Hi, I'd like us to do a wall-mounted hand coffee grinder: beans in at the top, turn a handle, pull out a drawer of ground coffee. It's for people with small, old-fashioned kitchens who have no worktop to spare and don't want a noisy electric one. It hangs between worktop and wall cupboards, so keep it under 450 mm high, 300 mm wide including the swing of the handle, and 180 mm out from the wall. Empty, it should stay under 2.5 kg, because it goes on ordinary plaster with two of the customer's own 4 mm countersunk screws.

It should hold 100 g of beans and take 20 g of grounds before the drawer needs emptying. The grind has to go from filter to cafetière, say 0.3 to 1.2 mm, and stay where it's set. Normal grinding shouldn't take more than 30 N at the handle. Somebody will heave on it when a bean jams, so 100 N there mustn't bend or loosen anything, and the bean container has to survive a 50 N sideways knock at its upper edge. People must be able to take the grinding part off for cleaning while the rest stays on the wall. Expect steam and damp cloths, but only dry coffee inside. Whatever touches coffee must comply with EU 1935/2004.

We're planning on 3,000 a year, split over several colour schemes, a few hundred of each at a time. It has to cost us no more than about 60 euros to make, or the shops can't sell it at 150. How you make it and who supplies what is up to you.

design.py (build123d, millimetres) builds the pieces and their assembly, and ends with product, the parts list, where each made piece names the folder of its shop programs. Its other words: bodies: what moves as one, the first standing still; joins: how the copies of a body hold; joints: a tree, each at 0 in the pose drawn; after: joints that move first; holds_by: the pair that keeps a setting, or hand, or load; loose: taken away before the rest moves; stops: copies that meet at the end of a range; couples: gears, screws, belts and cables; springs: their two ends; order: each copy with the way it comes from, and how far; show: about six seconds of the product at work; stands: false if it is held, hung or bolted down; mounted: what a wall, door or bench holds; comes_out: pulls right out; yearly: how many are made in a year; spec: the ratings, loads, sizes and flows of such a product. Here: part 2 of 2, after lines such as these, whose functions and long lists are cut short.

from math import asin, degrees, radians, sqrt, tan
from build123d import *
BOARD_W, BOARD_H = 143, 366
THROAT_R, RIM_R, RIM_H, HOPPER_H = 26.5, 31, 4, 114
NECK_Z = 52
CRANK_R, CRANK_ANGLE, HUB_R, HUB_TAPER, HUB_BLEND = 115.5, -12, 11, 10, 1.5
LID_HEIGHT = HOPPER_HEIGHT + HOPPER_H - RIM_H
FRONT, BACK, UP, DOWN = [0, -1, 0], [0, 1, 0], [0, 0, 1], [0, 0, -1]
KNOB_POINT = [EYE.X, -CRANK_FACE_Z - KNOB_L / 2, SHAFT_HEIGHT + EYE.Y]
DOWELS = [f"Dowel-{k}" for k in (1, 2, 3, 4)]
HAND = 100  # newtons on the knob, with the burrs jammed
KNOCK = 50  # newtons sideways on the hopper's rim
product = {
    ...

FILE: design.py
    "order": [
        {"put": ["Backboard-1"]},
        {"put": ["T-nut-1", "T-nut-2"], "from": BACK, "travel": 15},
        {"group": "box", "steps": [
            {"put": ["Box side-1"]},
            {"put": ["Box top-1", "Box floor-1"], "from": [1, 0, 0], "travel": 20},
            {"put": ["Box side-2"], "from": [1, 0, 0], "travel": 20},
            {"put": DOWELS, "from": FRONT, "travel": 20},
            {"put": ["Box front-1"], "from": FRONT, "travel": 20}]},
        {"put": ["@box"], "from": FRONT, "travel": 30},
        {"put": [f"Box screw-{k}" for k in (1, 2, 3, 4)], "from": BACK, "travel": 35},
        {"group": "rotor", "steps": [
            {"put": ["Shaft-1"]},
            {"put": ["Feed worm-1"], "from": BACK, "travel": 65},
            {"put": ["Running burr-1"], "from": BACK, "travel": 50},
            {"put": ["Spring pin-1", "Spring pin-2"], "from": [1, 0, 0], "travel": 35},
            {"put": ["Spring-1"], "from": FRONT, "travel": 65},
            {"put": ["Thrust washer-1"], "from": FRONT, "travel": 45}]},
        {"group": "handle", "steps": [
            {"put": ["Crank-1"]},
            {"put": ["Crank knob-1"], "from": FRONT, "travel": 20},
            {"put": ["Knob pin-1"], "from": FRONT, "travel": 40}]},
        {"group": "mill", "steps": [
            {"put": ["Housing-1"]},
            {"put": ["Bush-1"], "from": FRONT, "travel": 15},
            {"put": ["Fixed burr-1"], "from": BACK, "travel": 50},
            {"put": ["Set screw-1"], "from": DOWN, "travel": 20},
            {"put": ["@rotor"], "from": BACK, "travel": 158},
            {"put": ["Rear cover-1"], "from": BACK, "travel": 20},
            {"put": ["Cover screw-1", "Cover screw-2"], "from": BACK, "travel": 15},
            {"put": ["@handle"], "from": FRONT, "travel": 35},
            {"put": ["Nut washer-1"], "from": FRONT, "travel": 15},
            {"put": ["Adjusting nut-1"], "from": FRONT, "travel": 15},
            {"put": ["Cap nut-1"], "from": FRONT, "travel": 15}]},
        {"put": ["@mill"], "path": [[0, 0, 5], [0, -80, 0]]},
        {"put": ["Mill screw-1", "Mill screw-2"], "from": FRONT, "travel": 158},
        {"put": ["Hopper-1"], "from": UP, "travel": 30},
        {"put": ["Lid-1"], "from": UP, "travel": 20},
        {"put": ["Drawer-1"], "from": FRONT, "travel": 80},
    ],
    "show": [
        {"move": {"lid": 30}, "seconds": 0.6},
        {"move": {"lid": 0}, "seconds": 0.6},
        {"move": {"crank": 1080, "knob": -1080}, "seconds": 3.5, "steady": True},
        {"move": {"drawer": 45}, "seconds": 0.8},
        {"move": {"drawer": 0}, "seconds": 0.7},
    ],
    "stands": False,
    "mounted": ["Backboard-1"],  # by two wall screws, which are the user's own
    "spec": {
        "size": [None, 178, BOARD_H],
        "grams": 2160,
        "loads": [{"on": "Crank knob-1", "newtons": HAND, "way": DOWN, "at": KNOB_POINT},
                  {"on": "Hopper-1", "newtons": KNOCK, "way": [-1, 0, 0], "at": [RIM_R, -NECK_Z, LID_HEIGHT]},
                  {"joint": "crank", "newton_metres": HAND * CRANK_R / 1000}],
    },
}
